Subject: A laser engraver for our kit range

Hello,

We sell workshop kits by post to hobbyists, schools and small sign makers. They keep asking for a large desktop laser engraver that can also do light routing, which they would put together themselves with hand tools. Please design one. We expect to sell 2,000 sets a year.

The laser should cover 650 x 650 mm, give at least 3 W of light and travel at 100 mm/s. Repeated laser lines should fall within 0.1 mm. With a milling attachment, 500 x 500 mm is enough. It takes the usual 3.175 mm shank cutters and makes shallow cuts in wood and plastics, with about 10 N of side force. Changing from laser to cutter may take an hour, since most people will do it a few times a year.

Boards are up to 20 mm thick, and their clamps stand up to 35 mm above the surface that carries the work. The machine has to run on a 1,200 x 1,000 mm bench, leads included. The complete set, with attachment and mains adapter, may weigh 7 kg, and no single piece may be longer than 900 mm, or the parcel costs us double.

We already stock a 24 V, 5 A (120 W) adapter with a 5.5 x 2.5 mm plug, and the set must run from that. It should take its jobs over USB from the free GRBL programs that our customers know.

It will live indoors, in dust and smoke. We sell goggles and screens for the room with every laser, so it needs no housing. Customers do drop things on machines and drive them into their ends, so broken parts should be cheap to replace one at a time.

Parts and packing should cost us no more than €150 a set.

Regards,
Purchasing, workshop kits

## Design

**What moves, and what it has to carry**

The field and the bench decide the layout. A bed that carries a 650 mm board through 650 mm needs 1,300 mm of length, and the bench has 1,200. So the work lies still on the table and a beam travels over it. That also saves the mass of a bed, which matters at 7 kg.

The heaviest load is the milling attachment, about 1.4 kg, plus a 0.2 kg motor. Cutting adds 10 N at the tip. The laser head is only about 0.3 kg and sees no force, so the cutter sizes the structure and the laser sizes the travel.

**Rails that are also the guides**

Ground linear guides would be stiffer, but three long ones would eat much of €150. I use black anodised V-slot extrusion in 6063-T6 and let acetal wheels run in its slots. Each wheel has two 625 bearings. Two wheels run above and two below each rail, 60 mm apart along it. The attachment hangs its cutter 129 mm ahead of the beam. Even with all 1.4 kg out there, the tipping moment is 1.4 x 9.81 x 0.129 = 1.8 N m, or 30 N over the wheelbase, nearly all of it on one rail when the carriage is at the beam's end.

One row of wheels turns on eccentric spacers with 0.7 mm throw, to take out play.

The beam is 20 x 40 mm, standing upright. If I count only a quarter of the solid section's stiffness, 16 N at mid-span bends it by 16 x 790³ / (48 x 69,000 x 26,700) = 0.09 mm. A 20 x 20 mm beam on the same basis would sag 0.7 mm.

The lengths follow. Across: 650 of travel, 84 over the wheels, two belt clamps of 22 and 1 mm of air at each end make 780 mm for the frame. Along: the laser axis sits 56 mm ahead of the beam, and a 650 stroke in the middle would put its spot over the front cross member. I give this axis 670, which makes the rails 800 mm. All are single pieces under 900.

**Belts that stay still**

A moving belt loop needs idlers and a tensioner. Instead each 6 mm GT2 belt lies fixed in its extrusion's slot, and the motor rides along: the belt passes under one wheel, over a 20-tooth pulley and under the other wheel. One turn is 40 mm, so 100 mm/s is only 2.5 turns a second.

A 0.26 N m stepper on a 6.37 mm pitch radius holds 41 N; I count on 20 N running. The X axis needs 10 N of cutting and 1.6 N to accelerate 1.6 kg at 1 m/s², plus wheel friction. Y moves about 3.2 kg and has two motors, 40 N. One Y motor would have the force, but with rails 760 mm apart and a 60 mm wheelbase, play on the driven side would grow nearly thirteenfold at the other.

At each belt end, an M3 screw presses a stainless shoe on the belt. At 0.2 N m it pushes with about 0.2 / (0.2 x 0.003) = 330 N. Friction of 0.15 on both faces of the belt holds about 100 N, for the motor's 41 N and up to 59 N of the belt's own tension; what remains once the rubber has crept is to be tested. The clear block above guides the tail and serves as end stop.

**Plates at 2,000 sets**

Moulded brackets would need a tool for each shape. I cut the frame and carriage plates from 8 mm acrylic on a laser: no tooling, clean edges, and a broken one is replaced alone. The price is that acrylic dislikes point loads. Axles are tightened to only 0.5 N m, about 500 N, and bear through washers and 10 mm spacers at up to 13 MPa.

**A laser head that can't be set into the frame**

Cross members reach 30 mm above the table. A stop screw keeps the lower end of the lens barrel at 33 mm or higher at its normal focus, and a dovetail slide with two thumb screws lets the head go up another 45 mm. The lens barrel turns in a fine thread against a spring for focus. Screwed down more than 3 mm, it can still strike the front cross member, so it needs a stop of its own.

The diode is rated for 3.5 W of light at 2.3 A. I feed it 2.2 A, so it draws 4.8 x 2.2 = 10.6 W, of which about 7 W is heat. It goes through a brass seat into an extruded, finned sink under a 40 mm fan.

**The cutter needs its own carriage**

Hanging the cutter on the laser's dovetail would be quick, but that joint has 0.2 mm of play on each side and is tightened by hand. The attachment therefore has its own wheeled carriage. To change over, the user takes off the beam's four screws, frees the X belt, swaps carriages, moves the X motor across, hangs the attachment at its working height and lays its leads in place of the laser's.

Vertical travel is 60 mm on two 8 mm rods with bronze bushes, driven by a Tr8 screw of 4 mm lead. I count on 110 N at 10 mm/s; the slider's 6 N and 10 N of plunge need far less. The tip runs from 5 mm below the table to 55 above. The spindle is a bought 775 motor with an ER11 chuck.

Everything hangs from a plain 3 mm stainless angle. Its most stressed section is the upright leg at the slots: 25.2 mm wide, 37.8 mm³. A 10 N force acts 131 mm below, and some 10 N of motor and slide hang about 70 mm ahead, so (1,310 + 700) / 37.8 = 53 MPa. A gusset would stiffen it but adds a joined piece, which 10 N doesn't call for, though a jam may. The sheet parts are laser cut, bent where needed, and reamed where rods and bushes sit.

**One adapter, one tool at a time**

Milling takes up to 3.9 A for the spindle, 0.9 A for the steppers and 0.1 A for fan and logic: 4.9 of the 5 A. A current limit holds the spindle there, and a slide switch gives the single tool output to laser or spindle, never both. The two Y motors are in series on one driver, so each gets full current.

The power switch isn't made to be struck in a hurry. The adapter therefore plugs into a box with a latching stop button, and the box's own lead goes on to the controller, on the table outside the left rail. The button breaks the 24 V itself, for the logic too, so GRBL starts afresh with the tool off when it's let out. The box stands left of the frame's front corner, where the button's edge is never nearer than 500 - 20 - 325 = 155 mm to the cutter's axis.

Leads run round the rear, in a loop on the table beside the right rail, up to the side plate, and in a second loop to the carriage. Ties hold them at the rear cross member, the side plate and the carriage.

**Putting it together**

Bearings, bushes and solder joints are done before packing. The user slides the side carriages onto the rails and the clamps' nuts into the slots, closes the frame with corner plates, lays the belts and clamps them, then screws in the beam with its carriage. Laser head, controller and plugs come last. Wheels, plates and belts come off with hand tools.

**Check against the brief**

- Laser field 650 x 650 mm: met, with 650 of travel across, and 650 along that keeps the spot 9 mm clear of the front cross member.
- Milling field: met, about 650 x 575 mm, between the front cross member and the rear stop.
- 100 mm/s: not shown yet. Acceleration takes only 1.6 of the X motor's 20 N, but wheel friction and the leads' drag have no figure; to be tested with full leads.
- 3 W of light: to be tested behind the lens, since the diode runs a little under its 3.5 W rating and the lens takes a share.
- Lines within 0.1 mm: to be tested.
- 10 N side force: met for strength, with 53 MPa in the bracket, or about 160 with a notch factor of 3, against 205.
- 3.175 mm shanks: met, by the collet.
- Boards of 20 mm, clamps of 35: met for passing over them. The attachment's lowest fixed point is 39 mm up, its tip lifts to 55, and the laser can be raised. While cutting, the collet nut is only 14 mm above the tip, so tall clamps must stay 10 mm away from the cut.
- Bench: met in width, missed in depth when milling, with the leads as drawn. The machine takes 874 mm over the motors, about 905 with the lead loop beside the rail, about 1,155 with the stop button and the adapter on the left, and about 972 deep with the spindle at the front stop and the leads at the back. But at the rear stop the loop behind the beam reaches 530 mm behind the middle, which with the spindle's 486 in front makes 1,016, and the loop's own bend adds to that. With the laser, 413 in front leaves 57 for the bend, which isn't shown to be enough. The loop must run along the beam instead, on a narrow shelf; its place clear of both carriages has to be worked out. The tool that isn't in use has to stand elsewhere.
- 7 kg: missed by my estimate, which is 7.25 kg with adapter and leads, to be weighed. The stop button and its lead are 0.15 of it. At least 0.25 kg must come off, plus what the other changes add; where is still to be worked out.
- Longest piece under 900 mm: met, 800 for the rails; belts and leads are coiled.
- Adapter: the plug fits; the current is to be tested, since my sum leaves only 0.1 A to spare.
- USB and GRBL: the controller has a USB bridge and GRBL's pin map; to be tested.
- Changeover in an hour, and home assembly: to be tested.
- Dust and smoke: not shown. The bearings are shielded, but slots, belts and lens lie open; their wear and fouling are to be tested.
- €150, and cheap spares: not costed; parts and packing must be priced before you order. Wheels on extrusion, untooled plates and bought motors serve it.

The weak spot is the attachment's bracket. At 205 MPa it yields at (205 x 37.8 - 700) / 131 = 54 N on the tip toward the beam, and at about 81 N of plunge, which has a 104.5 mm arm and works against the weight. The Y motors can push 80 N, and the screw 110 running and 220 at its peak, so a jam can bend it. Before release the leg needs a gusset, or (220 x 104.5 - 700) / 205 = 109 mm³, about 5.1 mm of sheet. I also expect about a millimetre of give fore and aft at 10 N, to be measured. That rules out heavy routing; whether your light routing can bear it is a question to you, still open. The spindle is cut off about a second after it jams at working speed. That alone would let a spindle jammed at the start go on taking up to 3.9 A, 94 W of heat, so the controller also cuts off any spindle that has been at the current limit for four seconds. Slowed by GRBL's pulses, a jammed spindle could stay just under that limit, so the controller gives it full voltage or none. Either cut-off pulls GRBL's reset input, which halts the axes. A cut of 10 N takes 10 x 1.6 = 16 N mm of the motor's rated 70, well under the limit. Both cut-offs are to be tested.

There are no limit switches and no interlock. The stop button and the power switch each cut every drive and the laser, but this is an open laser that depends on the room's screens and goggles. Over 0.5 W, a laser is Class 4 and also needs a key switch, emission lamp, beam shutter, door-interlock socket and manual reset (IEC 60825-1). That need is missed. Still to be worked out are a shutter for a lens that passes only 3 mm above the cross members, a circuit that keeps the laser off until it's reset, and a place for the rest.

The model that follows doesn't have the laser's controls, the lens stop, the stronger bracket, the shelf for the lead loop or the saving in weight yet. The first three must be in, and the spindle's cut-offs tested, before you sell a single set; the lead loop and the weight must be settled before you order parts in quantity.

design.py (build123d, millimetres) builds the pieces and their assembly, and ends with product, the parts list, where each made piece names the folder of its shop programs. Its other words: bodies: what moves as one, the first standing still; joins: how the copies of a body hold; joints: a tree, each at 0 in the pose drawn; stops: copies that meet at the end of a range; couples: gears, screws, belts and cables; springs: their two ends; cables: drawn only; order: each copy with the way it comes from, and how far; show: about six seconds of the product at work; beside: lies by the product; yearly: how many are made in a year; spec: the ratings, loads, sizes and flows of such a product; drives: what moves each axis; tools: tool points with their payload. Part 1 of 3:

FILE: design.py
"""Laser engraver: a belt-driven XY gantry of 650 x 650, with its Z axis kit standing in front of it."""
import math

from build123d import *


# Extrusions: 20 series, V-slot 6
CELL = 20
SLOT_MOUTH, SLOT_THROAT, SLOT_WIDE = 9, 6.2, 11
SLOT_LIP, SLOT_SIDE, SLOT_DEEP = 1.8, 3.4, 5.8
VOID_WAIST, PROFILE_R, CORE_D = 2.7, 1.5, 4.2
END_THREAD = 15  # M5 in the cores
END_BREAK = 0.3  # all edges of the cross members' open ends are broken by this much
FRAME, RAIL_L, BEAM_L = 780, 800, 790
FOOT_D, FOOT_TIP, FOOT_H, FOOT_SEAT = 22, 19, 10, 3.4
RAIL_X, CROSS_Y = (FRAME - CELL) / 2, (RAIL_L - CELL) / 2
CROSS_Z = FOOT_H + CELL / 2
RAIL_Z = FOOT_H + 2 * CELL
BEAM_RISE = 90
BEAM_Z = RAIL_Z + BEAM_RISE

# Travels, and where the axes stand
TRAVEL, Z_TRAVEL = 650, 60
Y_TRAVEL = 670  # from belt clamp to belt clamp; over the rear 650 of it the laser is between the cross members
GANTRY_Y, CARRIAGE_X = -104, -32

# Acrylic plates
PLATE_T, PLATE_R, PLATE_W = 8, 4, 80
M3_HOLE, M4_HOLE, M5_HOLE, AXLE_HOLE = 3.4, 4.5, 5.5, 5.2
CORNER_W, CORNER_H, CORNER_KNEE, CORNER_R = 45, 68, 21, 3
CORNER_RAIL_HOLES = [(CELL / 2, 1.5 * CELL), (CELL / 2, 2.5 * CELL)]
CORNER_SLOT_HOLES = [(12, CELL / 2), (32, CELL / 2)]
PLATE_SKIRT, SIDE_TOP, CARRIAGE_TOP = 40, 115, 65
TIE_U, TIE_D, TIE_SLIT = 31, 6.5, 3.5
CARRIAGE_TIES = (2, -18)
LEAD_HOLE, LEAD_U, LEAD_V = 12, 28, 52  # passes a three-pole XH plug, 10.7 over its corners
KIT_LEAD_HOLE, KIT_LEAD_U = 8, 23
CLAMP_L, CLAMP_PITCH, CLAMP_SLIT = 22, 13, (2.5, 6.5)
SLIT_LEAN = 20  # under the beam, so that the belt's tails point inward, clear of the Y pulleys
Y_CLAMP_U, X_CLAMP_U = (RAIL_L - CLAMP_L) / 2, (FRAME - CLAMP_L) / 2

# Wheels on 625 bearings
TYRE_D, TYRE_W, TYRE_CROWN, TYRE_RIB = 24, 11, 6, 13.5
BEARING_D, BEARING_BORE, BEARING_W, BEARING_RACE = 16, 5, 5, 8.5
SEAT_D, SHIM_T, LEAD_IN = 15.94, 1, 0.4
SPACER_D, SPACER_L, SPACER_EDGE, SPACER_NOSE = 10, 9.5, 0.3, 8
AXLE_U = 30
PRELOAD = 0.05  # by which each tyre is pressed into its groove
AXLE_V = CELL + TYRE_D / 2 - (SLOT_MOUTH - TYRE_CROWN) / 2 - PRELOAD
# One row of wheels is set by turning eccentric spacers in round seats; the axles are then tightened to 0.5 N m, 10 to 13 MPa on the acrylic
ECCENTRIC_THROW, ECCENTRIC_SEAT, ECCENTRIC_COLLAR, ECCENTRIC_BORE = 0.7, 7.2, (7.1, 2.5), 5.1
AXLE_WASHER_T = 1
PLATE_IN = TYRE_W / 2 + SPACER_L
PLATE_OUT = PLATE_IN + PLATE_T

# Steppers: NEMA 17
NEMA_S, NEMA_PITCH, NEMA_PILOT, NEMA_BOSS, NEMA_CORNER, NEMA_THREAD = 42.3, 31, 22, 2, 4.5, 4.5
SHAFT_D, SHAFT_L, FLAT_L, FLAT_DEEP = 5, 24, 15, 0.5
XY_MOTOR = (10.5, 12, 11.5)  # front cap, stack, rear cap
Z_MOTOR = (9, 21, 10)
STACK_S, STACK_CORNER, STATOR_BORE, STATOR_ROOM = 41.5, 6, 22, 35  # inside of the motors
NEMA_EDGE, DIMPLE_D, DIMPLE_PITCH = 1, 0.8, 2.5  # rounded edges, and the marks where the laminations are staked together
MOTOR_V, MOTOR_SOCKET_Z = 42, 5

# Belt drives: GT2, 6 wide, 20 teeth
BELT_PITCH, BELT_W, BELT_BACK, BELT_LAND, BELT_TOOTH = 2, 6, 0.38, 0.26, 0.74
PULLEY_TEETH, PULLEY_D, PULLEY_HUB, PULLEY_FACE, PULLEY_FLANGE = 20, 16, 7, 7, 1
PITCH_R = PULLEY_TEETH * BELT_PITCH / (2 * math.pi)
PULLEY_Z = PLATE_OUT - PULLEY_HUB - PULLEY_FLANGE - PULLEY_FACE / 2
BELT_V = CELL - SLOT_DEEP + BELT_TOOTH + BELT_LAND
BELT_BEND, BELT_BITE, BIGHT_REACH, BIGHT_RAMP = 2.5, 0.3, 14, 6
TAIL_SHORT, TAIL_MID, TAIL_LONG, TAIL_BOW = 3, 8, 38, 60
TAIL_GRIP = 40  # both tails of the X belt, by which it is pulled tight after a change of head
SHOE_W, SHOE_T, SHOE_L, SHOE_H, SHOE_HEEL = 5.8, 1, 8, 4.4, 4.3  # between each belt screw and its belt
SHOE_Z = BELT_V + BELT_BACK - BELT_BITE - CELL
BELT_SCREW_L = 14  # tightened to 0.2 N m on the shoe; its head stays clear of the clamp, also on thick sheet

# Laser head
HOLDER_W, HOLDER_T, HOLDER_WEB, HOLDER_L, HOLDER_Z = 46, 10, 4.5, 71, 86
HOLDER_SCREW_X, HOLDER_SCREW_Z, THUMB_Y, THUMB_Z, THUMB_L = 10, (125, 149), -1.6, 135, 6
SLIDE_W, SLIDE_T, SLIDE_LAND, SLIDE_L, SLIDE_PLAY = 36, 6.5, 3, 124, 0.2
FLUTE_W, FLUTE_DEEP, FLUTE_PITCH, SLIDE_COUNTERSINK = 3, 1, 8, 7
SINK_W, SINK_T, SINK_H, SINK_Z, SINK_BORE, SINK_CORE = 48, 44, 48, 41, 16, 24
FIN_GAP, FIN_PITCH, FIN_GAPS, SINK_WALL, SINK_BACK = 3.2, 5, 5, 3, 5
LABEL_W, LABEL_DEEP = 30, 0.8
SINK_SCREW_X, SINK_SCREW_Z, SINK_THREAD, WIRE_WAY = 8, (10, 38), 10, 4
SEAT_L, SEAT_FLANGE, SEAT_PLAY, SEAT_RIM, SEAT_SCREW_Z = 25.5, 18, 0.04, 1, 20  # diode seat and optics
LENS_THREAD, LENS_PITCH, SEAT_THREAD, SPRING_Z, DIODE_Z = 9, 0.5, 12, 17, 20
DIODE_D, DIODE_T, DIODE_CAP, DIODE_PINS, DIODE_PLAY, APERTURE = 9, 1.5, 6.5, 8, 0.05, 6.8
KEEPER_D, KEEPER_L, KEEPER_NOSE, KEEPER_NOSE_L, KEEPER_THREAD_Z = 10, 4, 8.8, 1.5, 23  # ring that holds the diode
KEEPER_BORE, KEEPER_SLOT = 6, (1.5, 1)  # turned by a tubular key; the diode's pins stand 2.5 out of it, to be soldered
RING_D, RING_L, BARREL_L, BARREL_Z, BARREL_BORE, LENS_D, LENS_T = 13, 5.5, 17, -8, 5, 6.4, 3
BARREL_EDGE, RELIEF_D, RELIEF_W = 0.3, 8.2, 1.5
SPRING_D, SPRING_WIRE, SPRING_FREE, SPRING_FITTED = 8, 0.6, 12, SPRING_Z - BARREL_Z - BARREL_L
HEAD_SETTING = (0, HOLDER_Z + HOLDER_L - SINK_Z + 1)  # from the stop, with the lens 3 above the cross members, to out of the holder; the thumb screws grip up to 45
FOCUS_SETTING = (-SEAT_RIM - BARREL_Z - BARREL_L - 0.5, -SEAT_RIM - BARREL_Z - RING_L)  # from off the thread to the ring on the seat; the spring loads it from -4 up
FAN_S, FAN_T, FAN_PITCH, FAN_BORE, FAN_HUB, FAN_BLADES = 40, 15, 32, 37.4, 20, 7
BOARD_T, BOARD_HOLE, BOARD_LIFT = 1.6, 3.2, 5
LASER_Y = -PLATE_OUT - HOLDER_WEB - SLIDE_T - SINK_T / 2
DRIVER_Z = SINK_H + FAN_T + BOARD_LIFT
DRIVER_R, DRIVER_INLET, DRIVER_DIODE, DRIVER_FAN = 3, (-15.5, 0), (15.5, -5), (15.5, 5)

# Controller
CONTROL_X, BOARD_W, BOARD_D, BOARD_R, BOARD_PITCH = -16, 96, 77, 4, (86, 68)
COVER_T, COVER_W, COVER_D, EAR_X, POST_L = 3, 100, 82, 57, 25
MOTOR_SOCKETS = [(x, 31) for x in (-12, 2, 16, 30)]  # Z, X, left Y, right Y
STEP_DRIVERS = [(x, 13) for x in (-3, 15, 33)]  # Z, X, Y
JACK_L, JACK_W, JACK_AXIS, JACK_FRONT, JACK_SLOT = 14.5, 9, 6.5, 13.7, (3, 1)
JACK_TABS = [((0, 0), 90), ((-6, 0), 90), ((-3, -4.7), 0)]  # centre pin, sleeve, switch
LASER_SOCKET, TERMINAL, JACK = (43, -14), (-27, 31), (JACK_FRONT - BOARD_W / 2, 18)
XH_PITCH, PH_PITCH, PLUG_H, FAN_PLUG_H, PLUG_GRIP = 2.5, 2, 9.8, 8, 0.06
XH, PH = (XH_PITCH, 5.8, 7, PLUG_H), (PH_PITCH, 4.5, 6, FAN_PLUG_H)  # JST series: pitch, depth, height, height with the plug in
HEADER_PITCH, HEADER_H, MODULE_ROWS = 2.54, 8.5, 12.7
ADAPTER, ADAPTER_AT, MAINS_AT = (150, 60, 34), (-560, -150), (-610, -85)
STOP_BOX, STOP_AT = (68, 68, 52), (-500, -400)  # beside the front corner; the button's edge is 155 from the cutter's axis at the end of X
STOP_STEM, STOP_STEM_L, STOP_LEAD_X, STOP_LEAD_Z, STOP_LANE = 22, 10, 16, 20, -425
CORD_GRIP, MAINS_PLUG_T = 12, 13.7
LEAD_D, SPINDLE_WIRE, DIODE_WIRE, FAN_WIRE = 3, 2.2, 1.3, 1  # leads
STRAP_W, STRAP_T, STRAP_HEAD, FRAME_TIE_X = 3.6, 1.2, (4.6, 6.4, 6.2), 130  # cable ties
STRAP_SPAN = CELL - math.sqrt(TIE_D ** 2 - STRAP_W ** 2)  # between two tie holes

# Z axis kit; its heights are from the top of the bracket, on the axis of the screw
KIT_AT = (-160, -660)  # where it stands by, on its lower wheels, its rod screws and the cutter's tip
SHEET_T, SHEET_R, SHEET_CORNER, BRACKET_T, BRACKET_R = 2, 2, 2, 3, 4
KIT_W, BRACKET_FRONT, BRACKET_NECK, BRACKET_BACK, BRACKET_W, BRACKET_H = 48, 25, 24, 41, 32, 87  # the tips of the mount's screws pass its front edge
BRACKET_SLOT_X, BRACKET_SLOT, BRACKET_SCREW_Z, BRACKET_PITCH = 7.5, (-15, -82), -46, 34
ROD_D, ROD_L, ROD_X, ROD_THREAD = 8, 95, 16.5, 12
SPIGOT_D, SPIGOT_L, SPIGOT_PLAY, ROD_EDGE = 6, 1.8, 0.02, 0.3  # the rods stand in holes that are reamed in the jig of the bushes' seats
END_PLATE_W, END_PLATE_Y, ROD_HEAD = 46, (-10, 18), 2.2
KIT_H = BRACKET_T + ROD_L + SHEET_T
KIT_Z = KIT_H + ROD_HEAD
KIT_BEAM_Y, KIT_BEAM_Z = BRACKET_BACK + PLATE_OUT, TYRE_D / 2 + AXLE_V - KIT_Z
MOTOR_LIFT, COUPLER_D, COUPLER_L, COUPLER_Z, COUPLER_WAY, COUPLER_SET = 18, 14, 25, -19.5, 16, 4.5
SCREW_D, SCREW_ROOT, SCREW_LEAD, SCREW_STARTS, SCREW_TURNS, SCREW_GUIDE = 8, 5.5, 4, 2, 20, 8.2  # Tr8 x 4 (P2)
NUT_D, NUT_L, NUT_FLANGE, NUT_FLANGE_T, NUT_PITCH = 10.2, 14, 22, 3.5, 16
BUSH_D, BUSH_L, BUSH_FLANGE, BUSH_RIM, BUSH_BORE = 10, 6, 12, 1, 8.04
SLIDER_Z, SLIDER_DOWN = -50, 44
SLIDER_BACK, SLIDER_FRONT, SLIDER_H, DECK_FRONT, STANDOFF_L = 20, 32, 44, 23, 18
STANDOFFS = [(x, y) for x in (-19, 19) for y in (12.5, -17.5)]
MOUNT_T, MOUNT_R, MOUNT_H, MOUNT_L, MOUNT_LIFT, MOUNT_CORNER = 2.5, 2.5, 46, 53, 2.5, 4
MOUNT_FORK, MOUNT_AIR = 17.8, 5
MOUNT_SCREWS = [(x, z) for x in (-10, 10) for z in (15, 38)]
SPINDLE_Y, SPINDLE_PITCH, SPINDLE_BOSS, SPINDLE_BOSS_H = -65, 29, 17.5, 4.5  # 775 motor
CAN_D, CAN_L, CAN_WALL, CAN_END, SLEEVE_D, SLEEVE_Z, SPINDLE_SHAFT = 42, 66, 1.2, 4, 44.5, (6, 39), 17
VENT, VENT_Z, TAG_X, TAG_H, STAKE_D, STAKE_PITCH = (18, 8), 45.5, 14, 9, 3, 14
CHUCK_D, CHUCK_TOP, CHUCK_NECK, CHUCK_END, CHUCK_SET = 15, -5.5, -29, -38, -12  # ER11
COLLET_D, COLLET_L, COLLET_NUT_D, COLLET_NUT_L, COLLET_NUT_Z = 11.5, 18, 19, 12.5, -43.5
CUTTER_D, CUTTER_L, CUTTER_POINT = 3.175, 30, 30
COLLET_BORE = CUTTER_D - 0.03  # as the nut draws it shut
SPINDLE_Z = SLIDER_Z + MOUNT_LIFT + MOUNT_T
CUTTER_TIP = -KIT_Z - SPINDLE_Z

# At work the kit takes the laser carriage's place, motor and belt. Its carriage is then turned over, with the motor seat under the beam like the laser's,
# and the bracket, still upright, hangs by the top ends of its slots on the middle and the outer of three rows of holes
BRACKET_ROWS = [BRACKET_SCREW_Z - KIT_BEAM_Z + k * BRACKET_PITCH for k in (-1, 0, 1)]  # from the beam's axis toward the motor seat
WORK_Z = BEAM_Z - BRACKET_ROWS[1] - BRACKET_SLOT[0]  # top of the bracket above the table, 141
TIP_LOW = WORK_Z - KIT_Z - SLIDER_DOWN  # the cutter's tip goes from 5 under the table to 55 above it
assert TIP_LOW < 0 < FOOT_H + CELL < TIP_LOW + Z_TRAVEL, "the cutter reaches the table and lifts over the cross members"

# Screw heads by thread: diameter, height, key
CAP_HEAD = {3: (5.5, 3, 2.5), 4: (7, 4, 3), 5: (8.5, 5, 4)}
BUTTON_HEAD = {3: (5.7, 1.65, 2), 4: (7.6, 2.2, 2.5), 5: (9.5, 2.75, 3)}
LOCK_NUT = (8, 3.2, 7.5, 5)  # M5: across flats, hexagon's height, collar, height
WASHER_T, SPRING_WASHER_T, CLINCH_HOLE = 0.5, 0.9, 4.2
SLOT_NUT_L, SLOT_NUT_W, SLOT_NUT_T, SLOT_NUT_RIB = {3: 6, 5: 10}, 10, {3: 1.5, 5: 2.4}, 1.3

UP = (Align.CENTER, Align.CENTER, Align.MIN)
DOWN = (Align.CENTER, Align.CENTER, Align.MAX)
SIDES = (-1, 1)


def square(width, depth=None):
    """The four points of a hole pattern."""
    return [(i * width / 2, j * (depth or width) / 2) for i in SIDES for j in SIDES]


def facing(point, z, x=None):
    return Location(Plane(point, x_dir=x, z_dir=z))


def turned(points):
    """A half section about z, from (radius, z) points."""
    with BuildSketch(Plane.XZ) as half:
        Polygon(*points, align=None)
    return half.sketch


# ---------------------------------------------------------------- frame

def slot_points(face):
    """One V-slot in a face that lies at y = face."""
    right = [(SLOT_MOUTH / 2, face), (SLOT_THROAT / 2, face - (SLOT_MOUTH - SLOT_THROAT) / 2), (SLOT_THROAT / 2, face - SLOT_LIP),
             (SLOT_WIDE / 2, face - SLOT_LIP), (SLOT_WIDE / 2, face - SLOT_SIDE), (SLOT_WIDE / 2 - SLOT_DEEP + SLOT_SIDE, face - SLOT_DEEP)]
    return [(-x, y) for x, y in right] + right[::-1]


def profile_section(cells):
    """The 20 x 20 or 20 x 40 section, its long side along y."""
    cores = [(0, (k - (cells - 1) / 2) * CELL) for k in range(cells)]
    with BuildSketch() as section:
        RectangleRounded(CELL, cells * CELL, PROFILE_R)
        for turn in (0, 180):
            Polygon(*slot_points(cells * CELL / 2), align=None, rotation=turn, mode=Mode.SUBTRACT)
        with Locations(*cores):
            for turn in (90, 270):
                Polygon(*slot_points(CELL / 2), align=None, rotation=turn, mode=Mode.SUBTRACT)
            Circle(CORE_D / 2, mode=Mode.SUBTRACT)
        if cells == 2:
            quarter = [(CELL / 2 - SLOT_LIP, VOID_WAIST), (SLOT_THROAT / 2 + SLOT_DEEP - VOID_WAIST, VOID_WAIST), (SLOT_THROAT / 2, SLOT_DEEP)]
            half = quarter + [(-x, y) for x, y in quarter[::-1]]
            Polygon(*half, *[(-x, -y) for x, y in half], align=None, mode=Mode.SUBTRACT)
    return section.sketch


def tapped_rail(length):
    with BuildPart() as rail:
        extrude(profile_section(2), amount=length / 2, both=True)
        with Locations(*[(0, j * CELL / 2, k * (length - END_THREAD) / 2) for j in SIDES for k in SIDES]):
            Cylinder(5 / 2, END_THREAD, mode=Mode.SUBTRACT)
    return rail.part


def make_rail():
    return tapped_rail(RAIL_L)


def make_beam():
    return tapped_rail(BEAM_L)


def make_cross_member():
    """The break on the edges of its ends is cut but not drawn"""
    with BuildPart() as member:
        extrude(profile_section(1), amount=FRAME / 2, both=True)
    return member.part


def make_corner_plate():
    with BuildPart() as plate:
        with BuildSketch() as outline:
            Polygon((0, 0), (CORNER_W, 0), (CORNER_W, CORNER_KNEE), (CELL, CORNER_H), (0, CORNER_H), align=None)
            fillet(outline.vertices(), CORNER_R)
        extrude(amount=PLATE_T)
        with Locations(*CORNER_RAIL_HOLES, *CORNER_SLOT_HOLES):
            Hole(M5_HOLE / 2)
    return plate.part


def clamp_block(lean):
    """The belt's tail comes up through the slit, which leans toward -x, the middle of the rail."""
    with BuildPart() as clamp:
        with BuildSketch():
            RectangleRounded(CLAMP_L, CELL, 1)
        extrude(amount=PLATE_T)
        with BuildSketch(Plane(Pos(0, 0, PLATE_T / 2) * Rot(0, -lean, 0))):
            SlotOverall(CLAMP_SLIT[1] + CLAMP_SLIT[0], CLAMP_SLIT[0], rotation=90)
        extrude(amount=PLATE_T, both=True, mode=Mode.SUBTRACT)
        with GridLocations(CLAMP_PITCH, 0, 2, 1):
            Hole(M3_HOLE / 2)
    return clamp.part


def make_belt_clamp():
    return clamp_block(0)


def make_beam_clamp():
    return clamp_block(SLIT_LEAN)


def make_belt_shoe():
    """Spreads the screw's push over 6 mm of the belt. It is slid under the slot nut until its heel meets the nut; the screw's axis is z."""
    with BuildPart() as shoe:
        extrude(angle_side(-SHOE_HEEL, SHOE_L - SHOE_HEEL, SHOE_H, SHOE_T, SHOE_T), amount=SHOE_W / 2, both=True)
    return shoe.part


def make_foot():
    with BuildPart() as foot:
        Cone(FOOT_TIP / 2, FOOT_D / 2, FOOT_H, align=UP)
        fillet(foot.edges().group_by(Axis.Z)[0], 1.5)
        Cylinder(5.2, FOOT_H - FOOT_SEAT, align=UP, mode=Mode.SUBTRACT)
        Hole(2.65)
    return foot.part


# ---------------------------------------------------------------- carriages
# Each plate lies about the middle of its rail: x along the rail, y toward the motor.

def wheel_plate(top):
    with BuildSketch() as outline:
        with Locations((0, (top - PLATE_SKIRT) / 2)):
            RectangleRounded(PLATE_W, top + PLATE_SKIRT, PLATE_R)
        with Locations((-AXLE_U, AXLE_V), (AXLE_U, AXLE_V)):
            Circle(AXLE_HOLE / 2, mode=Mode.SUBTRACT)
        with Locations(*[(i * (AXLE_U - ECCENTRIC_THROW), -AXLE_V) for i in SIDES]):
            Circle(ECCENTRIC_SEAT / 2, mode=Mode.SUBTRACT)
    return outline.sketch


def nema_holes(centre_d):
    """The NEMA 17 face: a bore and four M3 on a 31 square."""
    with BuildSketch() as holes:
        Circle(centre_d / 2)
        with Locations(*square(NEMA_PITCH)):
            Circle(M3_HOLE / 2)
    return holes.sketch


def keyhole():
    """A notch for leads, open toward +x."""
    with BuildSketch() as notch:
        Circle(TIE_D / 2)
        Rectangle(PLATE_W / 2, TIE_SLIT, align=(Align.MIN, Align.CENTER))
    return notch.sketch


def make_side_plate():
    rows = (BEAM_RISE - CELL / 2, BEAM_RISE + CELL / 2)
    with BuildPart() as plate:
        with BuildSketch():
            add(wheel_plate(SIDE_TOP))
            with Locations((0, MOTOR_V)):
                add(nema_holes(NEMA_PILOT + 0.3), mode=Mode.SUBTRACT)
            with Locations(*[(0, v) for v in rows]):
                Circle(M5_HOLE / 2, mode=Mode.SUBTRACT)
            with Locations(*[(-TIE_U, v) for v in rows]):
                Circle(TIE_D / 2, mode=Mode.SUBTRACT)
            with Locations(*[(TIE_U, v) for v in rows]):
                add(keyhole(), mode=Mode.SUBTRACT)
        extrude(amount=PLATE_T)
    return plate.part


def make_motor_plate():
    with BuildPart() as plate:
        with BuildSketch():
            add(wheel_plate(CARRIAGE_TOP))
            with Locations((0, MOTOR_V)):
                add(nema_holes(NEMA_PILOT + 0.3), mode=Mode.SUBTRACT)
            with Locations((-LEAD_U, LEAD_V), (LEAD_U, LEAD_V)):
                Circle(LEAD_HOLE / 2, mode=Mode.SUBTRACT)
            with Locations(*[Location((i * TIE_U, v), 90 - 90 * i) for i in SIDES for v in CARRIAGE_TIES]):
                add(keyhole(), mode=Mode.SUBTRACT)
        extrude(amount=PLATE_T)
    return plate.part


def front_plate(lead_d, lead_u, screws):
    with BuildPart() as plate:
        extrude(wheel_plate(CARRIAGE_TOP), amount=PLATE_T)
        with Locations((-lead_u, LEAD_V), (lead_u, LEAD_V)):
            Hole(lead_d / 2)
        with Locations(*screws):
            Hole(M3_HOLE / 2)
    return plate.part


HOLDER_HOLES = [(i * HOLDER_SCREW_X, BEAM_Z - z) for i in SIDES for z in HOLDER_SCREW_Z]
BRACKET_HOLES = [(i * BRACKET_SLOT_X, v) for v in BRACKET_ROWS for i in SIDES]


def make_laser_plate():
    return front_plate(LEAD_HOLE, LEAD_U, HOLDER_HOLES)


def make_kit_plate():
    return front_plate(KIT_LEAD_HOLE, KIT_LEAD_U, BRACKET_HOLES)


def make_tyre():
    side = [(TYRE_RIB / 2, SHIM_T / 2), (SEAT_D / 2, SHIM_T / 2), (SEAT_D / 2, TYRE_W / 2 - LEAD_IN), (SEAT_D / 2 + LEAD_IN, TYRE_W / 2),
            (TYRE_D / 2 - (TYRE_W - TYRE_CROWN) / 2, TYRE_W / 2), (TYRE_D / 2, TYRE_CROWN / 2)]
    with BuildPart() as tyre:
        revolve(turned(side + [(r, -z) for r, z in side[::-1]]), Axis.Z)
    return tyre.part


def make_wheel_spacer():
    """Its wide face lies on the plate; its nose touches only the bearing's inner ring."""
    with BuildPart() as spacer:
        Cylinder(SPACER_D / 2, SPACER_L, align=UP)
        chamfer(spacer.edges().group_by(Axis.Z)[0], SPACER_EDGE)
        chamfer(spacer.edges().group_by(Axis.Z)[-1], (SPACER_D - SPACER_NOSE) / 2)
        Hole(AXLE_HOLE / 2)
    return spacer.part


def make_eccentric_spacer():
    """About its bore; the collar, which turns in the plate, lies toward +x."""
    with BuildPart() as spacer:
        with BuildSketch():
            with Locations((ECCENTRIC_THROW, 0)):
                RegularPolygon(SPACER_D / 2, 6, major_radius=False)
        extrude(amount=SPACER_L - 1)
        Cylinder(SPACER_NOSE / 2, SPACER_L, align=UP)
        with Locations((ECCENTRIC_THROW, 0, 0)):
            Cylinder(ECCENTRIC_COLLAR[0] / 2, ECCENTRIC_COLLAR[1], align=DOWN)
        Hole(ECCENTRIC_BORE / 2)
    return spacer.part


def make_sleeve(outside, bore, length):
    """Shims, bearing rings and plain nylon spacers."""
    with BuildPart() as sleeve:
        Cylinder(outside / 2, length, align=UP)
        Hole(bore / 2)
    return sleeve.part


def make_outer_ring():
    """With its balls and shields, which stand back from the faces."""
    with BuildPart() as ring:
        Cylinder(BEARING_D / 2, BEARING_W, align=UP)
        with Locations((0, 0, 0), (0, 0, BEARING_W)):
            Cylinder(TYRE_RIB / 2, 0.6, mode=Mode.SUBTRACT)
        Hole(BEARING_RACE / 2 + 0.02)
    return ring.part


# ---------------------------------------------------------------- steppers and belts

def nema_block(side, corner, top, length):
    with BuildPart() as block:
        with Locations((0, 0, top)):
            Box(side, side, length, align=DOWN)
        chamfer(block.edges().filter_by(Axis.Z), corner)
        fillet(block.edges().filter_by(Axis.Z), 2 * NEMA_EDGE)
    return block.part


def make_stepper_caps(front, stack, rear):
    length = front + stack + rear
    with BuildPart() as caps:
        add(nema_block(NEMA_S, NEMA_CORNER, 0, front))
        add(nema_block(NEMA_S, NEMA_CORNER, rear - length, rear))
        fillet(caps.edges().group_by(Axis.Z)[0], NEMA_EDGE)
        Cylinder(NEMA_PILOT / 2, NEMA_BOSS, align=UP)
        with Locations((0, 0, -BEARING_W)):
            Cylinder(STATOR_ROOM / 2 + 1, length - 2 * BEARING_W - 1, align=DOWN, mode=Mode.SUBTRACT)
        Cylinder(BEARING_D / 2, length - 1, align=DOWN, mode=Mode.SUBTRACT)
        Hole(4)
        with Locations(*square(NEMA_PITCH)):
            Hole(3 / 2)
        with Locations(*[(x, y, -length) for x, y in square(NEMA_PITCH)]):
            Cylinder(3, 2.2, align=UP, mode=Mode.SUBTRACT)
    return caps.part


def make_stepper_stator(front, stack, rear):
    with BuildPart() as stator:
        add(nema_block(STACK_S, STACK_CORNER, -front, stack))
        with BuildSketch(Plane.XY.offset(-front)):
            Circle(STATOR_ROOM / 2)
            Circle(STATOR_BORE / 2 + 1.5, mode=Mode.SUBTRACT)
            with PolarLocations(STATOR_ROOM / 2, 8):
                Rectangle(STATOR_ROOM / 2, 4, mode=Mode.SUBTRACT)
            with PolarLocations(STATOR_BORE / 2 + 1, 8, 22.5):
                Rectangle(3, 1.6)
            Circle(STATOR_BORE / 2)
            with Locations(*square(NEMA_PITCH)):
                Circle(3 / 2)
        extrude(amount=-stack, mode=Mode.SUBTRACT)
        with Locations((0, 0, -front - stack / 2)), PolarLocations(STACK_S / 2, 4), Locations(Rot(0, 90, 0)):
            with GridLocations(DIMPLE_PITCH, 0, int(stack / DIMPLE_PITCH), 1):
                Cylinder(DIMPLE_D / 2, DIMPLE_D, mode=Mode.SUBTRACT)
    return stator.part


def make_stepper_coils(front, stack, rear):
    with BuildPart() as coils:
        with Locations((0, 0, -front - stack / 2)):
            with PolarLocations((STATOR_BORE + STATOR_ROOM) / 4 + 0.4, 8):
                Box(4, 9, stack + 5)
                Box(4, 4, stack, mode=Mode.SUBTRACT)
    return coils.part


def make_stepper_rotor(front, stack, rear):
    """Shaft and two pole cups about a magnet."""
    with BuildPart() as rotor:
        with Locations((0, 0, SHAFT_L)):
            Cylinder(SHAFT_D / 2, SHAFT_L + front + stack + rear - 1, align=DOWN)
        chamfer(rotor.edges().group_by(Axis.Z)[-1], 0.3)
        with Locations((0, SHAFT_D - FLAT_DEEP, SHAFT_L)):
            Box(SHAFT_D, SHAFT_D, FLAT_L, align=DOWN, mode=Mode.SUBTRACT)
        with Locations((0, 0, -front), (0, 0, -front - stack / 2 - 0.5)):
            Cylinder(STATOR_BORE / 2 - 0.15, stack / 2 - 0.5, align=DOWN)
        with Locations((0, 0, -BEARING_W - 0.1)):
            Cylinder(4, front + stack + rear - 2 * BEARING_W - 1.2, align=DOWN)
    return rotor.part


def make_stepper_bearings(front, stack, rear):
    with BuildPart() as bearings:
        with Locations((0, 0, -BEARING_W), (0, 0, 1 - front - stack - rear)):
            add(make_sleeve(BEARING_D, SHAFT_D + 0.06, BEARING_W))
    return bearings.part


def make_stepper_ties(front, stack, rear):
    length = front + stack + rear
    with BuildPart() as ties:
        with Locations(*[(x, y, 2.2 - length) for x, y in square(NEMA_PITCH)]):
            Cylinder(3 / 2, length - 2.2 - 5.5, align=UP)
            Cylinder(2.7, 2, align=DOWN)
        with Locations(*[(x, y, -length) for x, y in square(NEMA_PITCH)]):
            Box(3, 0.7, 3, mode=Mode.SUBTRACT)
            Box(0.7, 3, 3, mode=Mode.SUBTRACT)
    return ties.part


def make_socket(poles, series=XH):
    """JST header; its slot takes the plug's key."""
    pitch, deep, high, _ = series
    with BuildPart() as socket:
        Box(pitch * (poles + 1), deep, high, align=UP)
        with Locations((0, 0, 2)):
            add(make_plug(poles, series, 0), mode=Mode.SUBTRACT)
    return socket.part


def make_plug(poles, series=XH, grip=PLUG_GRIP):
    pitch, deep, _, mated = series
    with BuildPart() as plug:
        Box(pitch * poles + 0.8 + grip, deep - 1.6 + grip, mated - 2, align=UP)
        with Locations((0, deep / 2 - 0.8, 1.5)):
            Box(pitch, 1.6, mated - 3.5, align=UP)
        with Locations((0, 0, mated - 2)):
            Box(pitch * (poles + 1) - 0.2, deep - 1.6, 0.8, align=DOWN)
    return plug.part


def make_pulley():
    tip = PITCH_R - BELT_LAND
    with BuildPart() as pulley:
        Cylinder(PULLEY_D / 2, PULLEY_HUB + PULLEY_FLANGE, align=UP)
        with BuildSketch(Plane.XY.offset(PULLEY_HUB + PULLEY_FLANGE)):
            Circle(tip)
            with PolarLocations(tip, PULLEY_TEETH):
                Polygon((0.2, 0.7), (-BELT_TOOTH - 0.03, 0.4), (-BELT_TOOTH - 0.03, -0.4), (0.2, -0.7), align=None, mode=Mode.SUBTRACT)
        extrude(amount=PULLEY_FACE)
        with Locations((0, 0, PULLEY_HUB + PULLEY_FLANGE + PULLEY_FACE)):
            Cylinder(PULLEY_D / 2, PULLEY_FLANGE, align=UP)
        Hole(SHAFT_D / 2)
        with Locations(*[facing((0, 0, PULLEY_HUB / 2), way) for way in ((0, 1, 0), (1, 0, 0))]):
            Cylinder(3 / 2, PULLEY_D, align=UP, mode=Mode.SUBTRACT)
    return pulley.part


def belt_band(start, heading, legs, tooth_at):
    """A GT2 belt along a pitch line of legs (length, turn in degrees), its teeth on the right; one tooth lies tooth_at from the start."""
    def spot(s, aside):
        (x, y), a = start, math.radians(heading)
        for length, turn in legs:
            run = min(max(s, 0), length)
            bend = math.radians(turn) * run / length
            chord = 2 * run / bend * math.sin(bend / 2) if bend else run
            x, y, a, s = x + chord * math.cos(a + bend / 2), y + chord * math.sin(a + bend / 2), a + bend, s - length
        return x - aside * math.sin(a), y + aside * math.cos(a)

    total = sum(length for length, _ in legs)
    middles = [tooth_at % BELT_PITCH + k * BELT_PITCH for k in range(int(total / BELT_PITCH) + 1)]
    flanks = ((-0.55, 0), (-0.33, BELT_TOOTH), (0.33, BELT_TOOTH), (0.55, 0))
    teeth = [spot(s + along, -BELT_LAND - deep) for s in middles if 0.7 < s < total - 0.7 for along, deep in flanks]
    back, s = [], 0
    for length, turn in legs:
        points = [spot(s + f * length, BELT_BACK) for f in (0, 0.5, 1)]
        back.append(Edge.make_three_point_arc(*points) if turn else Edge.make_line(points[0], points[2]))
        s += length
    toothed = Wire.make_polygon([spot(0, BELT_BACK), spot(0, -BELT_LAND), *teeth, spot(total, -BELT_LAND), spot(total, BELT_BACK)], close=False)
    with BuildPart() as belt:
        extrude(Pos(0, 0, -BELT_W / 2) * Face(Wire([*toothed.edges(), *back])), amount=BELT_W, dir=(0, 0, 1), clean=False)
    return belt.part


def make_belt(clamp_u, first_tail, last_tail, lean=0):
    """The belt where it lies on the slot's floor and rises through the middle of both clamps' slits; a long upright tail bows outward."""
    sin, cos = math.sin(math.radians(lean)), math.cos(math.radians(lean))
    bend_v = BELT_V + BELT_BEND
    bend_u = clamp_u + ((CELL + PLATE_T / 2 - bend_v) * sin - BELT_BEND - (BELT_LAND + BELT_TOOTH - BELT_BACK) / 2) / cos
    rise = (CELL + PLATE_T - bend_v - BELT_BEND * sin) / cos
    corner = (BELT_BEND * math.radians(90 + lean), 90 + lean)
    tail = (last_tail, -math.degrees(last_tail / TAIL_BOW) if last_tail == TAIL_LONG else 0)
    legs = [(first_tail + rise, 0), corner, (2 * bend_u, 0), corner, (rise, 0), tail]
    return belt_band(((first_tail + rise) * sin - bend_u - BELT_BEND * cos, CELL + PLATE_T + first_tail * cos), -90 - lean, legs, 0)


def make_belt_bight():
    """The stretch of the same belt that travels with the carriage: under one wheel, over the pulley, under the other."""
    wheel_r = TYRE_D / 2 + BELT_BACK
    apart = math.hypot(AXLE_U, MOTOR_V - AXLE_V)
    slope = math.asin((wheel_r + PITCH_R) / apart) + math.atan2(MOTOR_V - AXLE_V, AXLE_U)
    free = math.sqrt(apart ** 2 - (wheel_r + PITCH_R) ** 2)
    ramp = math.radians(BIGHT_RAMP)
    half = [(BIGHT_REACH, 0), (wheel_r * (slope - ramp), math.degrees(slope - ramp)), (free, 0)]
    legs = half + [(2 * PITCH_R * slope, -2 * math.degrees(slope))] + half[::-1]
    start = (wheel_r * math.sin(ramp) - AXLE_U - BIGHT_REACH * math.cos(ramp), AXLE_V - wheel_r * math.cos(ramp) - BIGHT_REACH * math.sin(ramp))
    return belt_band(start, BIGHT_RAMP, legs, sum(length for length, _ in legs) / 2)


# ---------------------------------------------------------------- laser head

def dovetail(play, height):
    right = [(SLIDE_W / 2 + play, 0), (SLIDE_W / 2 + play, -SLIDE_LAND - play), (SLIDE_W / 2 + play - height + SLIDE_LAND + play, -height)]
    return [(-x, y) for x, y in right] + right[::-1]


def holder_section():
    with BuildSketch() as section:
        with Locations((0, HOLDER_WEB - HOLDER_T / 2)):
            RectangleRounded(HOLDER_W, HOLDER_T, 1)
        Polygon(*dovetail(SLIDE_PLAY, HOLDER_T - HOLDER_WEB), align=None, mode=Mode.SUBTRACT)
    return section.sketch


def make_laser_holder():
    with BuildPart() as holder:
        extrude(holder_section(), amount=HOLDER_L)
        with Locations(*[facing((i * HOLDER_SCREW_X, 0, z - HOLDER_Z), (0, 1, 0)) for i in SIDES for z in HOLDER_SCREW_Z]):
            Cylinder(3 / 2, HOLDER_WEB, align=UP, mode=Mode.SUBTRACT)
        with Locations(facing((0, THUMB_Y, THUMB_Z - HOLDER_Z), (1, 0, 0))):
            Cylinder(3 / 2, HOLDER_W, mode=Mode.SUBTRACT)
    return holder.part


def slide_section():
    with BuildSketch() as section:
        Polygon(*dovetail(0, SLIDE_T), align=None)
        with Locations((0, -SLIDE_T)):
            with GridLocations(FLUTE_PITCH, 0, 3, 1):
                Rectangle(FLUTE_W, 2 * FLUTE_DEEP, mode=Mode.SUBTRACT)
    return section.sketch


SINK_SCREWS = [(i * SINK_SCREW_X, z) for i in SIDES for z in SINK_SCREW_Z]
STOP_Z = HOLDER_Z + HOLDER_L + CAP_HEAD[3][0] / 2 - SINK_Z  # a screw in the slide's back rests on the holder, so that the head can't be set into the frame


def make_laser_slide():
    with BuildPart() as slide:
        extrude(slide_section(), amount=SLIDE_L, dir=(0, 0, 1))
        with Locations(*[facing((x, 0, z), (0, 1, 0)) for x, z in SINK_SCREWS]):
            CounterSinkHole(M3_HOLE / 2, SLIDE_COUNTERSINK / 2, counter_sink_angle=90)
        with Locations(facing((0, 0, SEAT_SCREW_Z), (0, 1, 0))):  # way for the key to the seat's set screw
            Hole(M3_HOLE / 2)
        with Locations(facing((0, 0, STOP_Z), (0, 1, 0))):
            Hole(3 / 2)
    return slide.part


def sink_section(bore):
    with BuildSketch() as section:
        RectangleRounded(SINK_W, SINK_T, 1.5)
        with Locations((0, -SINK_T / 2)):
            Rectangle(LABEL_W, 2 * LABEL_DEEP, mode=Mode.SUBTRACT)
        with GridLocations(SINK_W, FIN_PITCH, 2, FIN_GAPS):
            SlotOverall(SINK_W - SINK_CORE, FIN_GAP, mode=Mode.SUBTRACT)
        for side, wall in ((-1, SINK_WALL), (1, SINK_BACK)):  # air ways
            with Locations((0, side * (SINK_CORE + SINK_T - 2 * wall) / 4)):
                RectangleRounded(SINK_CORE, (SINK_T - SINK_CORE) / 2 - wall, 1, mode=Mode.SUBTRACT)
        Circle(bore / 2, mode=Mode.SUBTRACT)
    return section.sketch


def make_heat_sink():
    with BuildPart() as sink:
        extrude(sink_section(SINK_BORE), amount=SINK_H)
        Cone(SINK_BORE / 2 + LEAD_IN, SINK_BORE / 2, LEAD_IN, align=UP, mode=Mode.SUBTRACT)
        with Locations(*[(x, y, SINK_H) for x, y in square(FAN_PITCH)]):
            Cylinder(3 / 2, SINK_THREAD, align=DOWN, mode=Mode.SUBTRACT)
            Cylinder(2.5 / 2, SINK_THREAD + 3, align=DOWN, mode=Mode.SUBTRACT)
        with Locations(*[facing((x, SINK_T / 2, z), (0, 1, 0)) for x, z in SINK_SCREWS]):
            Cylinder(3 / 2, SINK_BACK, align=DOWN, mode=Mode.SUBTRACT)
        with Locations(facing((0, SINK_T / 2, SEAT_SCREW_Z), (0, 1, 0))):  # set screw for the diode seat
            Cylinder(M3_HOLE / 2, SINK_BACK, align=DOWN, mode=Mode.SUBTRACT)
            Cylinder(3 / 2, SINK_T / 2, align=DOWN, mode=Mode.SUBTRACT)
        with Locations((SINK_W / 4, 0, SINK_H)):  # way for the diode's lead
            Box(SINK_W / 2, WIRE_WAY, WIRE_WAY, align=DOWN, mode=Mode.SUBTRACT)
    return sink.part


def make_diode_seat():
    outside, pocket = (SINK_BORE - SEAT_PLAY) / 2, (DIODE_D + DIODE_PLAY) / 2
    minor, keeper_minor = (LENS_THREAD - LENS_PITCH) / 2, (KEEPER_D - LENS_PITCH) / 2
    with BuildPart() as seat:
        revolve(turned([(LENS_THREAD / 2, -SEAT_RIM), (SEAT_FLANGE / 2, -SEAT_RIM), (SEAT_FLANGE / 2, 0), (outside, 0), (outside, SEAT_L - 1), (outside - 0.5, SEAT_L),
                        (KEEPER_D / 2, SEAT_L), (KEEPER_D / 2, KEEPER_THREAD_Z), (keeper_minor, KEEPER_THREAD_Z), (keeper_minor, DIODE_Z + DIODE_T + LEAD_IN),
                        (pocket, DIODE_Z + DIODE_T), (pocket, DIODE_Z), (APERTURE / 2, DIODE_Z), (APERTURE / 2, SPRING_Z),
                        (minor, SPRING_Z), (minor, SEAT_THREAD), (LENS_THREAD / 2, SEAT_THREAD)]), Axis.Z)
    return seat.part


def make_diode_keeper():
    with BuildPart() as keeper:
        revolve(turned([(KEEPER_BORE / 2, 0), (KEEPER_NOSE / 2, 0), (KEEPER_NOSE / 2, KEEPER_NOSE_L), (KEEPER_D / 2, KEEPER_NOSE_L + (KEEPER_D - KEEPER_NOSE) / 2),
                        (KEEPER_D / 2, KEEPER_L), (KEEPER_BORE / 2, KEEPER_L)]), Axis.Z)
        with Locations((0, 0, KEEPER_L)):
            Box(KEEPER_D, *KEEPER_SLOT, align=DOWN, mode=Mode.SUBTRACT)
    return keeper.part


def make_lens_barrel():
    with BuildPart() as barrel:
        revolve(turned([(BARREL_BORE / 2, 0), (RING_D / 2 - BARREL_EDGE, 0), (RING_D / 2, BARREL_EDGE), (RING_D / 2, RING_L), (RELIEF_D / 2, RING_L), (RELIEF_D / 2, RING_L + RELIEF_W),
                        (LENS_THREAD / 2, RING_L + RELIEF_W), (LENS_THREAD / 2, BARREL_L - BARREL_EDGE), (LENS_THREAD / 2 - BARREL_EDGE, BARREL_L), (LENS_D / 2, BARREL_L),
                        (LENS_D / 2, BARREL_L - LENS_T), (BARREL_BORE / 2, BARREL_L - LENS_T)]), Axis.Z)
    return barrel.part


def make_focus_spring():
    return make_sleeve(SPRING_D, SPRING_D - 2 * SPRING_WIRE, SPRING_FITTED)


def make_lens():
    with BuildPart() as lens:
        Cylinder(LENS_D / 2 - 0.025, LENS_T, align=UP)
        fillet(lens.edges().group_by(Axis.Z)[-1], 1.2)
    return lens.part


def make_diode():
    """9 mm can, its window down."""
    with BuildPart() as diode:
        Cylinder(DIODE_D / 2, DIODE_T, align=UP)
        Cylinder(DIODE_CAP / 2, 2.8, align=DOWN)
        with GridLocations(2.5, 0, 2, 1):
            Cylinder(0.3, DIODE_PINS, align=UP)
    return diode.part


def make_fan_frame():
    with BuildPart() as frame:
        with BuildSketch():
            RectangleRounded(FAN_S, FAN_S, 3.5)
            Circle(FAN_BORE / 2, mode=Mode.SUBTRACT)
        extrude(amount=FAN_T)
        Cylinder(FAN_HUB / 2, 2, align=UP)
        with PolarLocations(FAN_S / 3, 4):
            Box(FAN_S / 3 - 1, 2.5, 2, align=UP)
        Cylinder(4, FAN_T - 4, align=UP)
        with Locations(*square(FAN_PITCH)):
            Hole(M3_HOLE / 2)
    return frame.part


def make_fan_rotor():
    with BuildPart() as rotor:
        with Locations((0, 0, 2.5)):
            Cylinder(FAN_HUB / 2, FAN_T - 3, align=UP)
        with Locations(*[Rot(0, 0, 360 * k / FAN_BLADES) * Pos(FAN_BORE / 3, 0, FAN_T / 2 + 1) * Rot(40, 0, 0) for k in range(FAN_BLADES)]):
            Box(FAN_BORE / 3 - 2, 0.8, FAN_T - 3)
        Cylinder(4.05, FAN_T - 3.9, align=UP, mode=Mode.SUBTRACT)
    return rotor.part


def bare_board(width, depth, radius, holes):
    with BuildPart() as board:
        with BuildSketch():
            RectangleRounded(width, depth, radius)
        extrude(amount=BOARD_T)
        with Locations(*holes):
            Hole(BOARD_HOLE / 2)
    return board.part


def make_laser_driver():
    return bare_board(FAN_S, FAN_S, DRIVER_R, square(FAN_PITCH))


def make_thumb_screw():
    with BuildPart() as screw:
        Cylinder(3 / 2, THUMB_L, align=DOWN)
        with BuildSketch():
            Circle(4)
            with PolarLocations(4.2, 16):
                Circle(0.5, mode=Mode.SUBTRACT)
        extrude(amount=3.5)
    return screw.part


# ---------------------------------------------------------------- controller

def make_controller():
    with BuildPart() as board:
        add(bare_board(BOARD_W, BOARD_D, BOARD_R, square(*BOARD_PITCH)))
        with BuildSketch():
            with Locations(JACK), Locations(*[Location(spot, turn) for spot, turn in JACK_TABS]):
                SlotOverall(*JACK_SLOT)
        extrude(amount=BOARD_T, mode=Mode.SUBTRACT)
    return board.part


def make_controller_base():
    with BuildPart() as base:
        with BuildSketch():
            RectangleRounded(COVER_W, COVER_D, PLATE_R)
            SlotCenterToCenter(2 * EAR_X, CELL)
        extrude(amount=COVER_T)
        with Locations(*square(*BOARD_PITCH)):
            Hole(M3_HOLE / 2)
        with GridLocations(2 * EAR_X, 0, 2, 1):
            Hole(M5_HOLE / 2)
    return base.part


def make_controller_cover():
    with BuildPart() as cover:
        with BuildSketch():
            RectangleRounded(COVER_W, COVER_D, PLATE_R)
            with Locations(*STEP_DRIVERS):  # vents over the drivers
                SlotOverall(CELL, 6, rotation=90, mode=Mode.SUBTRACT)
            with Locations(TERMINAL):  # way for a screwdriver to the spindle's terminal
                SlotOverall(11, 6, mode=Mode.SUBTRACT)
        extrude(amount=COVER_T)
        with Locations(*square(*BOARD_PITCH)):
            Hole(M3_HOLE / 2)
    return cover.part


def make_driver_socket():
    """Two rows of eight at 2.54."""
    with BuildPart() as socket:
        with GridLocations(MODULE_ROWS, 0, 2, 1):
            Box(HEADER_PITCH, 8 * HEADER_PITCH, HEADER_H, align=UP)
        with Locations((0, 0, HEADER_H)):
            with GridLocations(MODULE_ROWS, HEADER_PITCH, 2, 8):
                Box(0.6, 0.6, 6, align=DOWN, mode=Mode.SUBTRACT)
    return socket.part


def make_step_driver():
    with BuildPart() as module:
        with GridLocations(MODULE_ROWS, HEADER_PITCH, 2, 8):
            Box(0.64, 0.64, 6, align=DOWN)
        with GridLocations(MODULE_ROWS, 0, 2, 1):
            Box(HEADER_PITCH, 8 * HEADER_PITCH, HEADER_PITCH, align=UP)
        with Locations((0, 0, HEADER_PITCH)):
            Box(MODULE_ROWS + HEADER_PITCH, 8 * HEADER_PITCH, BOARD_T, align=UP)
            Box(5, 5, BOARD_T + 1, align=UP)
    return module.part


def make_driver_sink():
    with BuildPart() as sink:
        Box(9, 9, 5, align=UP)
        with Locations((0, 0, 1.2)):
            with GridLocations(2, 0, 4, 1):
                Box(1.1, 9, 5, align=UP, mode=Mode.SUBTRACT)
    return sink.part

def make_terminal():
    """Two poles at 5 mm; the wires enter from +y."""
    with BuildPart() as block:
        Box(10, 7.6, 10, align=UP)
        with Locations((0, 0, 10)):
            with GridLocations(5, 0, 2, 1):
                Hole(1.7, 1.5)
        with Locations((-2.5, 3.8, 3.5), (2.5, 3.8, 3.5)):
            Box(3, 8, 3, mode=Mode.SUBTRACT)
    return block.part


def make_jack():
    """For a 5.5 x 2.5 plug, which enters from -x."""
    with BuildPart() as jack:
        with Locations((JACK_L / 2 - JACK_FRONT, 0, 0)):
            Box(JACK_L, JACK_W, JACK_AXIS + JACK_W / 2, align=UP)
        with Locations(facing((-JACK_FRONT, 0, JACK_AXIS), (-1, 0, 0))):
            Hole((5.5 - PLUG_GRIP) / 2, 9.5)
    return jack.part


def make_dc_plug():
    with BuildPart() as plug:
        revolve(turned([(0, -9.5), (2.75, -9.5), (2.75, 1), (4.5, 1), (4.5, 18), (3, 20), (2.5, 28), (0, 28)]), Axis.Z)
    return plug.part


def make_adapter():
    with BuildPart() as adapter:
        Box(*ADAPTER, align=UP)
        fillet(adapter.edges(), 4)
        with Locations(*[facing((i * ADAPTER[0] / 2, 0, ADAPTER[2] / 2), (i, 0, 0)) for i in SIDES]):
            Cone(5, 3.5, CORD_GRIP, align=UP)
    return adapter.part


def make_stop_box():
    """At its back are the socket for the adapter's plug, toward -x, and the lead to the controller."""
    with BuildPart() as box:
        Box(*STOP_BOX, align=UP)
        fillet(box.edges().filter_by(Axis.Z), 4)
        with Locations((0, 0, STOP_BOX[2])):
            Hole((STOP_STEM - PLUG_GRIP) / 2, STOP_STEM_L)
        with Locations(facing((-STOP_LEAD_X, STOP_BOX[1] / 2, STOP_LEAD_Z), (0, 1, 0))):
            Hole((5.5 - PLUG_GRIP) / 2, 9.5)
        with Locations(facing((STOP_LEAD_X, STOP_BOX[1] / 2, STOP_LEAD_Z), (0, 1, 0))):
            Cone(5, 3.5, CORD_GRIP, align=UP)
    return box.part


def make_stop_button():
    with BuildPart() as button:
        revolve(turned([(0, -STOP_STEM_L), (STOP_STEM / 2, -STOP_STEM_L), (STOP_STEM / 2, 0), (14, 0), (14, 12), (20, 16), (20, 22), (17, 26), (0, 26)]), Axis.Z)
    return button.part


def make_mains_plug():
    """Europlug, CEE 7/16; its cord leaves at the origin, toward -x."""
    with BuildPart() as plug:
        with BuildSketch(Plane.YZ.offset(CORD_GRIP)):
            SlotOverall(35.3, MAINS_PLUG_T)
        extrude(amount=32)
        with Locations(facing((0, 0, 0), (1, 0, 0))):
            Cone(3.5, 5, CORD_GRIP, align=UP)
        with Locations(*[facing((CORD_GRIP + 32, j * 19 / 2, 0), (1, 0, 0)) for j in SIDES]):
            Cylinder(4 / 2, 19, align=UP)
    return plug.part


# ---------------------------------------------------------------- Z axis kit

def angle_side(bend_y, end_y, end_z, thick, radius):
    """An angle seen along x: one leg on z = 0 out to end_y, the other at bend_y out to end_z; both are outer faces."""
    sy, sz = math.copysign(thick, end_y - bend_y), math.copysign(thick, end_z)
    with BuildSketch(Plane.YZ) as side:
        Polygon((bend_y, 0), (end_y, 0), (end_y, sz), (bend_y + sy, sz), (bend_y + sy, end_z), (bend_y, end_z), align=None)
        fillet(side.vertices().sort_by_distance((bend_y + sy, sz, 0))[0], radius)
        fillet(side.vertices().sort_by_distance((bend_y, 0, 0))[0], radius + thick)
    return side.sketch


def round_leg_ends(part, end_y, end_z, radius):
    flat = [e for e in part.edges().filter_by(Axis.Z) if abs(e.center().Y - end_y) < 1e-6]
    upright = [e for e in part.edges().filter_by(Axis.Y) if abs(e.center().Z - end_z) < 1e-6]
    return flat + upright, radius


def make_z_bracket():
    with BuildPart() as bracket:
        extrude(angle_side(BRACKET_BACK, -BRACKET_FRONT, -BRACKET_H, BRACKET_T, BRACKET_R), amount=KIT_W / 2, both=True)
        with BuildSketch():
            right = [(KIT_W / 2, -BRACKET_FRONT), (KIT_W / 2, BRACKET_NECK), (BRACKET_W / 2, BRACKET_NECK + (KIT_W - BRACKET_W) / 2), (BRACKET_W / 2, BRACKET_BACK)]
            Polygon(*right, *[(-x, y) for x, y in right[::-1]], align=None)
        extrude(amount=-BRACKET_H, mode=Mode.INTERSECT)
        fillet(*round_leg_ends(bracket.part, -BRACKET_FRONT, -BRACKET_H, SHEET_CORNER))
        extrude(nema_holes(COUPLER_WAY), amount=-BRACKET_T, mode=Mode.SUBTRACT)
        with GridLocations(2 * ROD_X, 0, 2, 1):
            Hole(SPIGOT_D / 2)
        with BuildSketch(Plane.XZ.offset(-BRACKET_BACK)):
            with Locations(*[(i * BRACKET_SLOT_X, sum(BRACKET_SLOT) / 2) for i in SIDES]):
                SlotCenterToCenter(BRACKET_SLOT[0] - BRACKET_SLOT[1], M3_HOLE, rotation=90)
        extrude(amount=BRACKET_T, mode=Mode.SUBTRACT)
    return bracket.part


def make_end_plate():
    with BuildPart() as plate:
        with BuildSketch():
            with Locations((0, sum(END_PLATE_Y) / 2)):
                RectangleRounded(END_PLATE_W, END_PLATE_Y[1] - END_PLATE_Y[0], 1)
        extrude(amount=SHEET_T)
        Hole(SCREW_GUIDE / 2)
        with GridLocations(2 * ROD_X, 0, 2, 1):
            Hole(SPIGOT_D / 2)
    return plate.part


def make_guide_rod():
    with BuildPart() as rod:
        Cylinder(ROD_D / 2, ROD_L, align=UP)
        chamfer(rod.edges().filter_by(GeomType.CIRCLE), ROD_EDGE)
        with Locations((0, 0, -SPIGOT_L)):
            Cylinder((SPIGOT_D - SPIGOT_PLAY) / 2, ROD_L + 2 * SPIGOT_L, align=UP)
        ends = rod.edges().group_by(Axis.Z)
        chamfer(ends[0] + ends[-1], ROD_EDGE)
        with Locations(facing((0, 0, -SPIGOT_L), (0, 0, -1)), Pos(0, 0, ROD_L + SPIGOT_L)):
            Hole(4 / 2, ROD_THREAD)
            Hole(3.3 / 2, ROD_THREAD + 3)
    return rod.part


def make_slider_angle():
    with BuildPart() as angle:
        extrude(angle_side(-SLIDER_FRONT, SLIDER_BACK, SLIDER_H, SHEET_T, SHEET_R), amount=KIT_W / 2, both=True)
        fillet(*round_leg_ends(angle.part, SLIDER_BACK, SLIDER_H, SHEET_CORNER))
        Hole(NUT_D / 2 + 0.15)
        with GridLocations(2 * ROD_X, 0, 2, 1):
            Hole(BUSH_D / 2)
        with GridLocations(0, NUT_PITCH, 1, 2):
            Hole(M3_HOLE / 2)
        with Locations(*STANDOFFS):
            Hole(M3_HOLE / 2)
        with Locations(*[facing((x, -SLIDER_FRONT, z), (0, -1, 0)) for x, z in MOUNT_SCREWS]):
            Hole(CLINCH_HOLE / 2, SHEET_T)
    return angle.part


def make_slider_deck():
    with BuildPart() as deck:
        with BuildSketch():
            with Locations((0, (SLIDER_BACK - DECK_FRONT) / 2)):
                RectangleRounded(KIT_W, SLIDER_BACK + DECK_FRONT, SHEET_CORNER)
        extrude(amount=SHEET_T)
        Hole(COUPLER_WAY / 2)
        with GridLocations(2 * ROD_X, 0, 2, 1):
            Hole(BUSH_D / 2)
        with Locations(*STANDOFFS):
            Hole(M3_HOLE / 2)
    return deck.part


def make_spindle_mount():
    """A fork for the face of a 775 motor: boss 17.5, two M4 at 29, and four air inlets on the same circle."""
    inlet = SPINDLE_PITCH / 2 * math.cos(math.radians(45))
    with BuildPart() as mount:
        extrude(angle_side(-SLIDER_FRONT, -SLIDER_FRONT - MOUNT_L, MOUNT_H, MOUNT_T, MOUNT_R), amount=KIT_W / 2, both=True)
        with BuildSketch():
            with Locations((0, SPINDLE_Y - MOUNT_L / 2)):
                SlotCenterToCenter(MOUNT_L, MOUNT_FORK, rotation=90)
            with Locations((0, SPINDLE_Y - inlet)):  # ways for the cooling air
                SlotCenterToCenter(2 * inlet, MOUNT_AIR)
            with Locations(*[(i * inlet, SPINDLE_Y + inlet) for i in SIDES]):
                Circle(MOUNT_AIR / 2)
        extrude(amount=MOUNT_T, mode=Mode.SUBTRACT)
        fillet(*round_leg_ends(mount.part, -SLIDER_FRONT - MOUNT_L, MOUNT_H, MOUNT_CORNER))
        with Locations((0, SPINDLE_Y)):
            with GridLocations(SPINDLE_PITCH, 0, 2, 1):
                Hole(M4_HOLE / 2)
        with Locations(*[facing((x, -SLIDER_FRONT, z - MOUNT_LIFT), (0, 1, 0)) for x, z in MOUNT_SCREWS]):
            Hole(M3_HOLE / 2, MOUNT_T)
    return mount.part
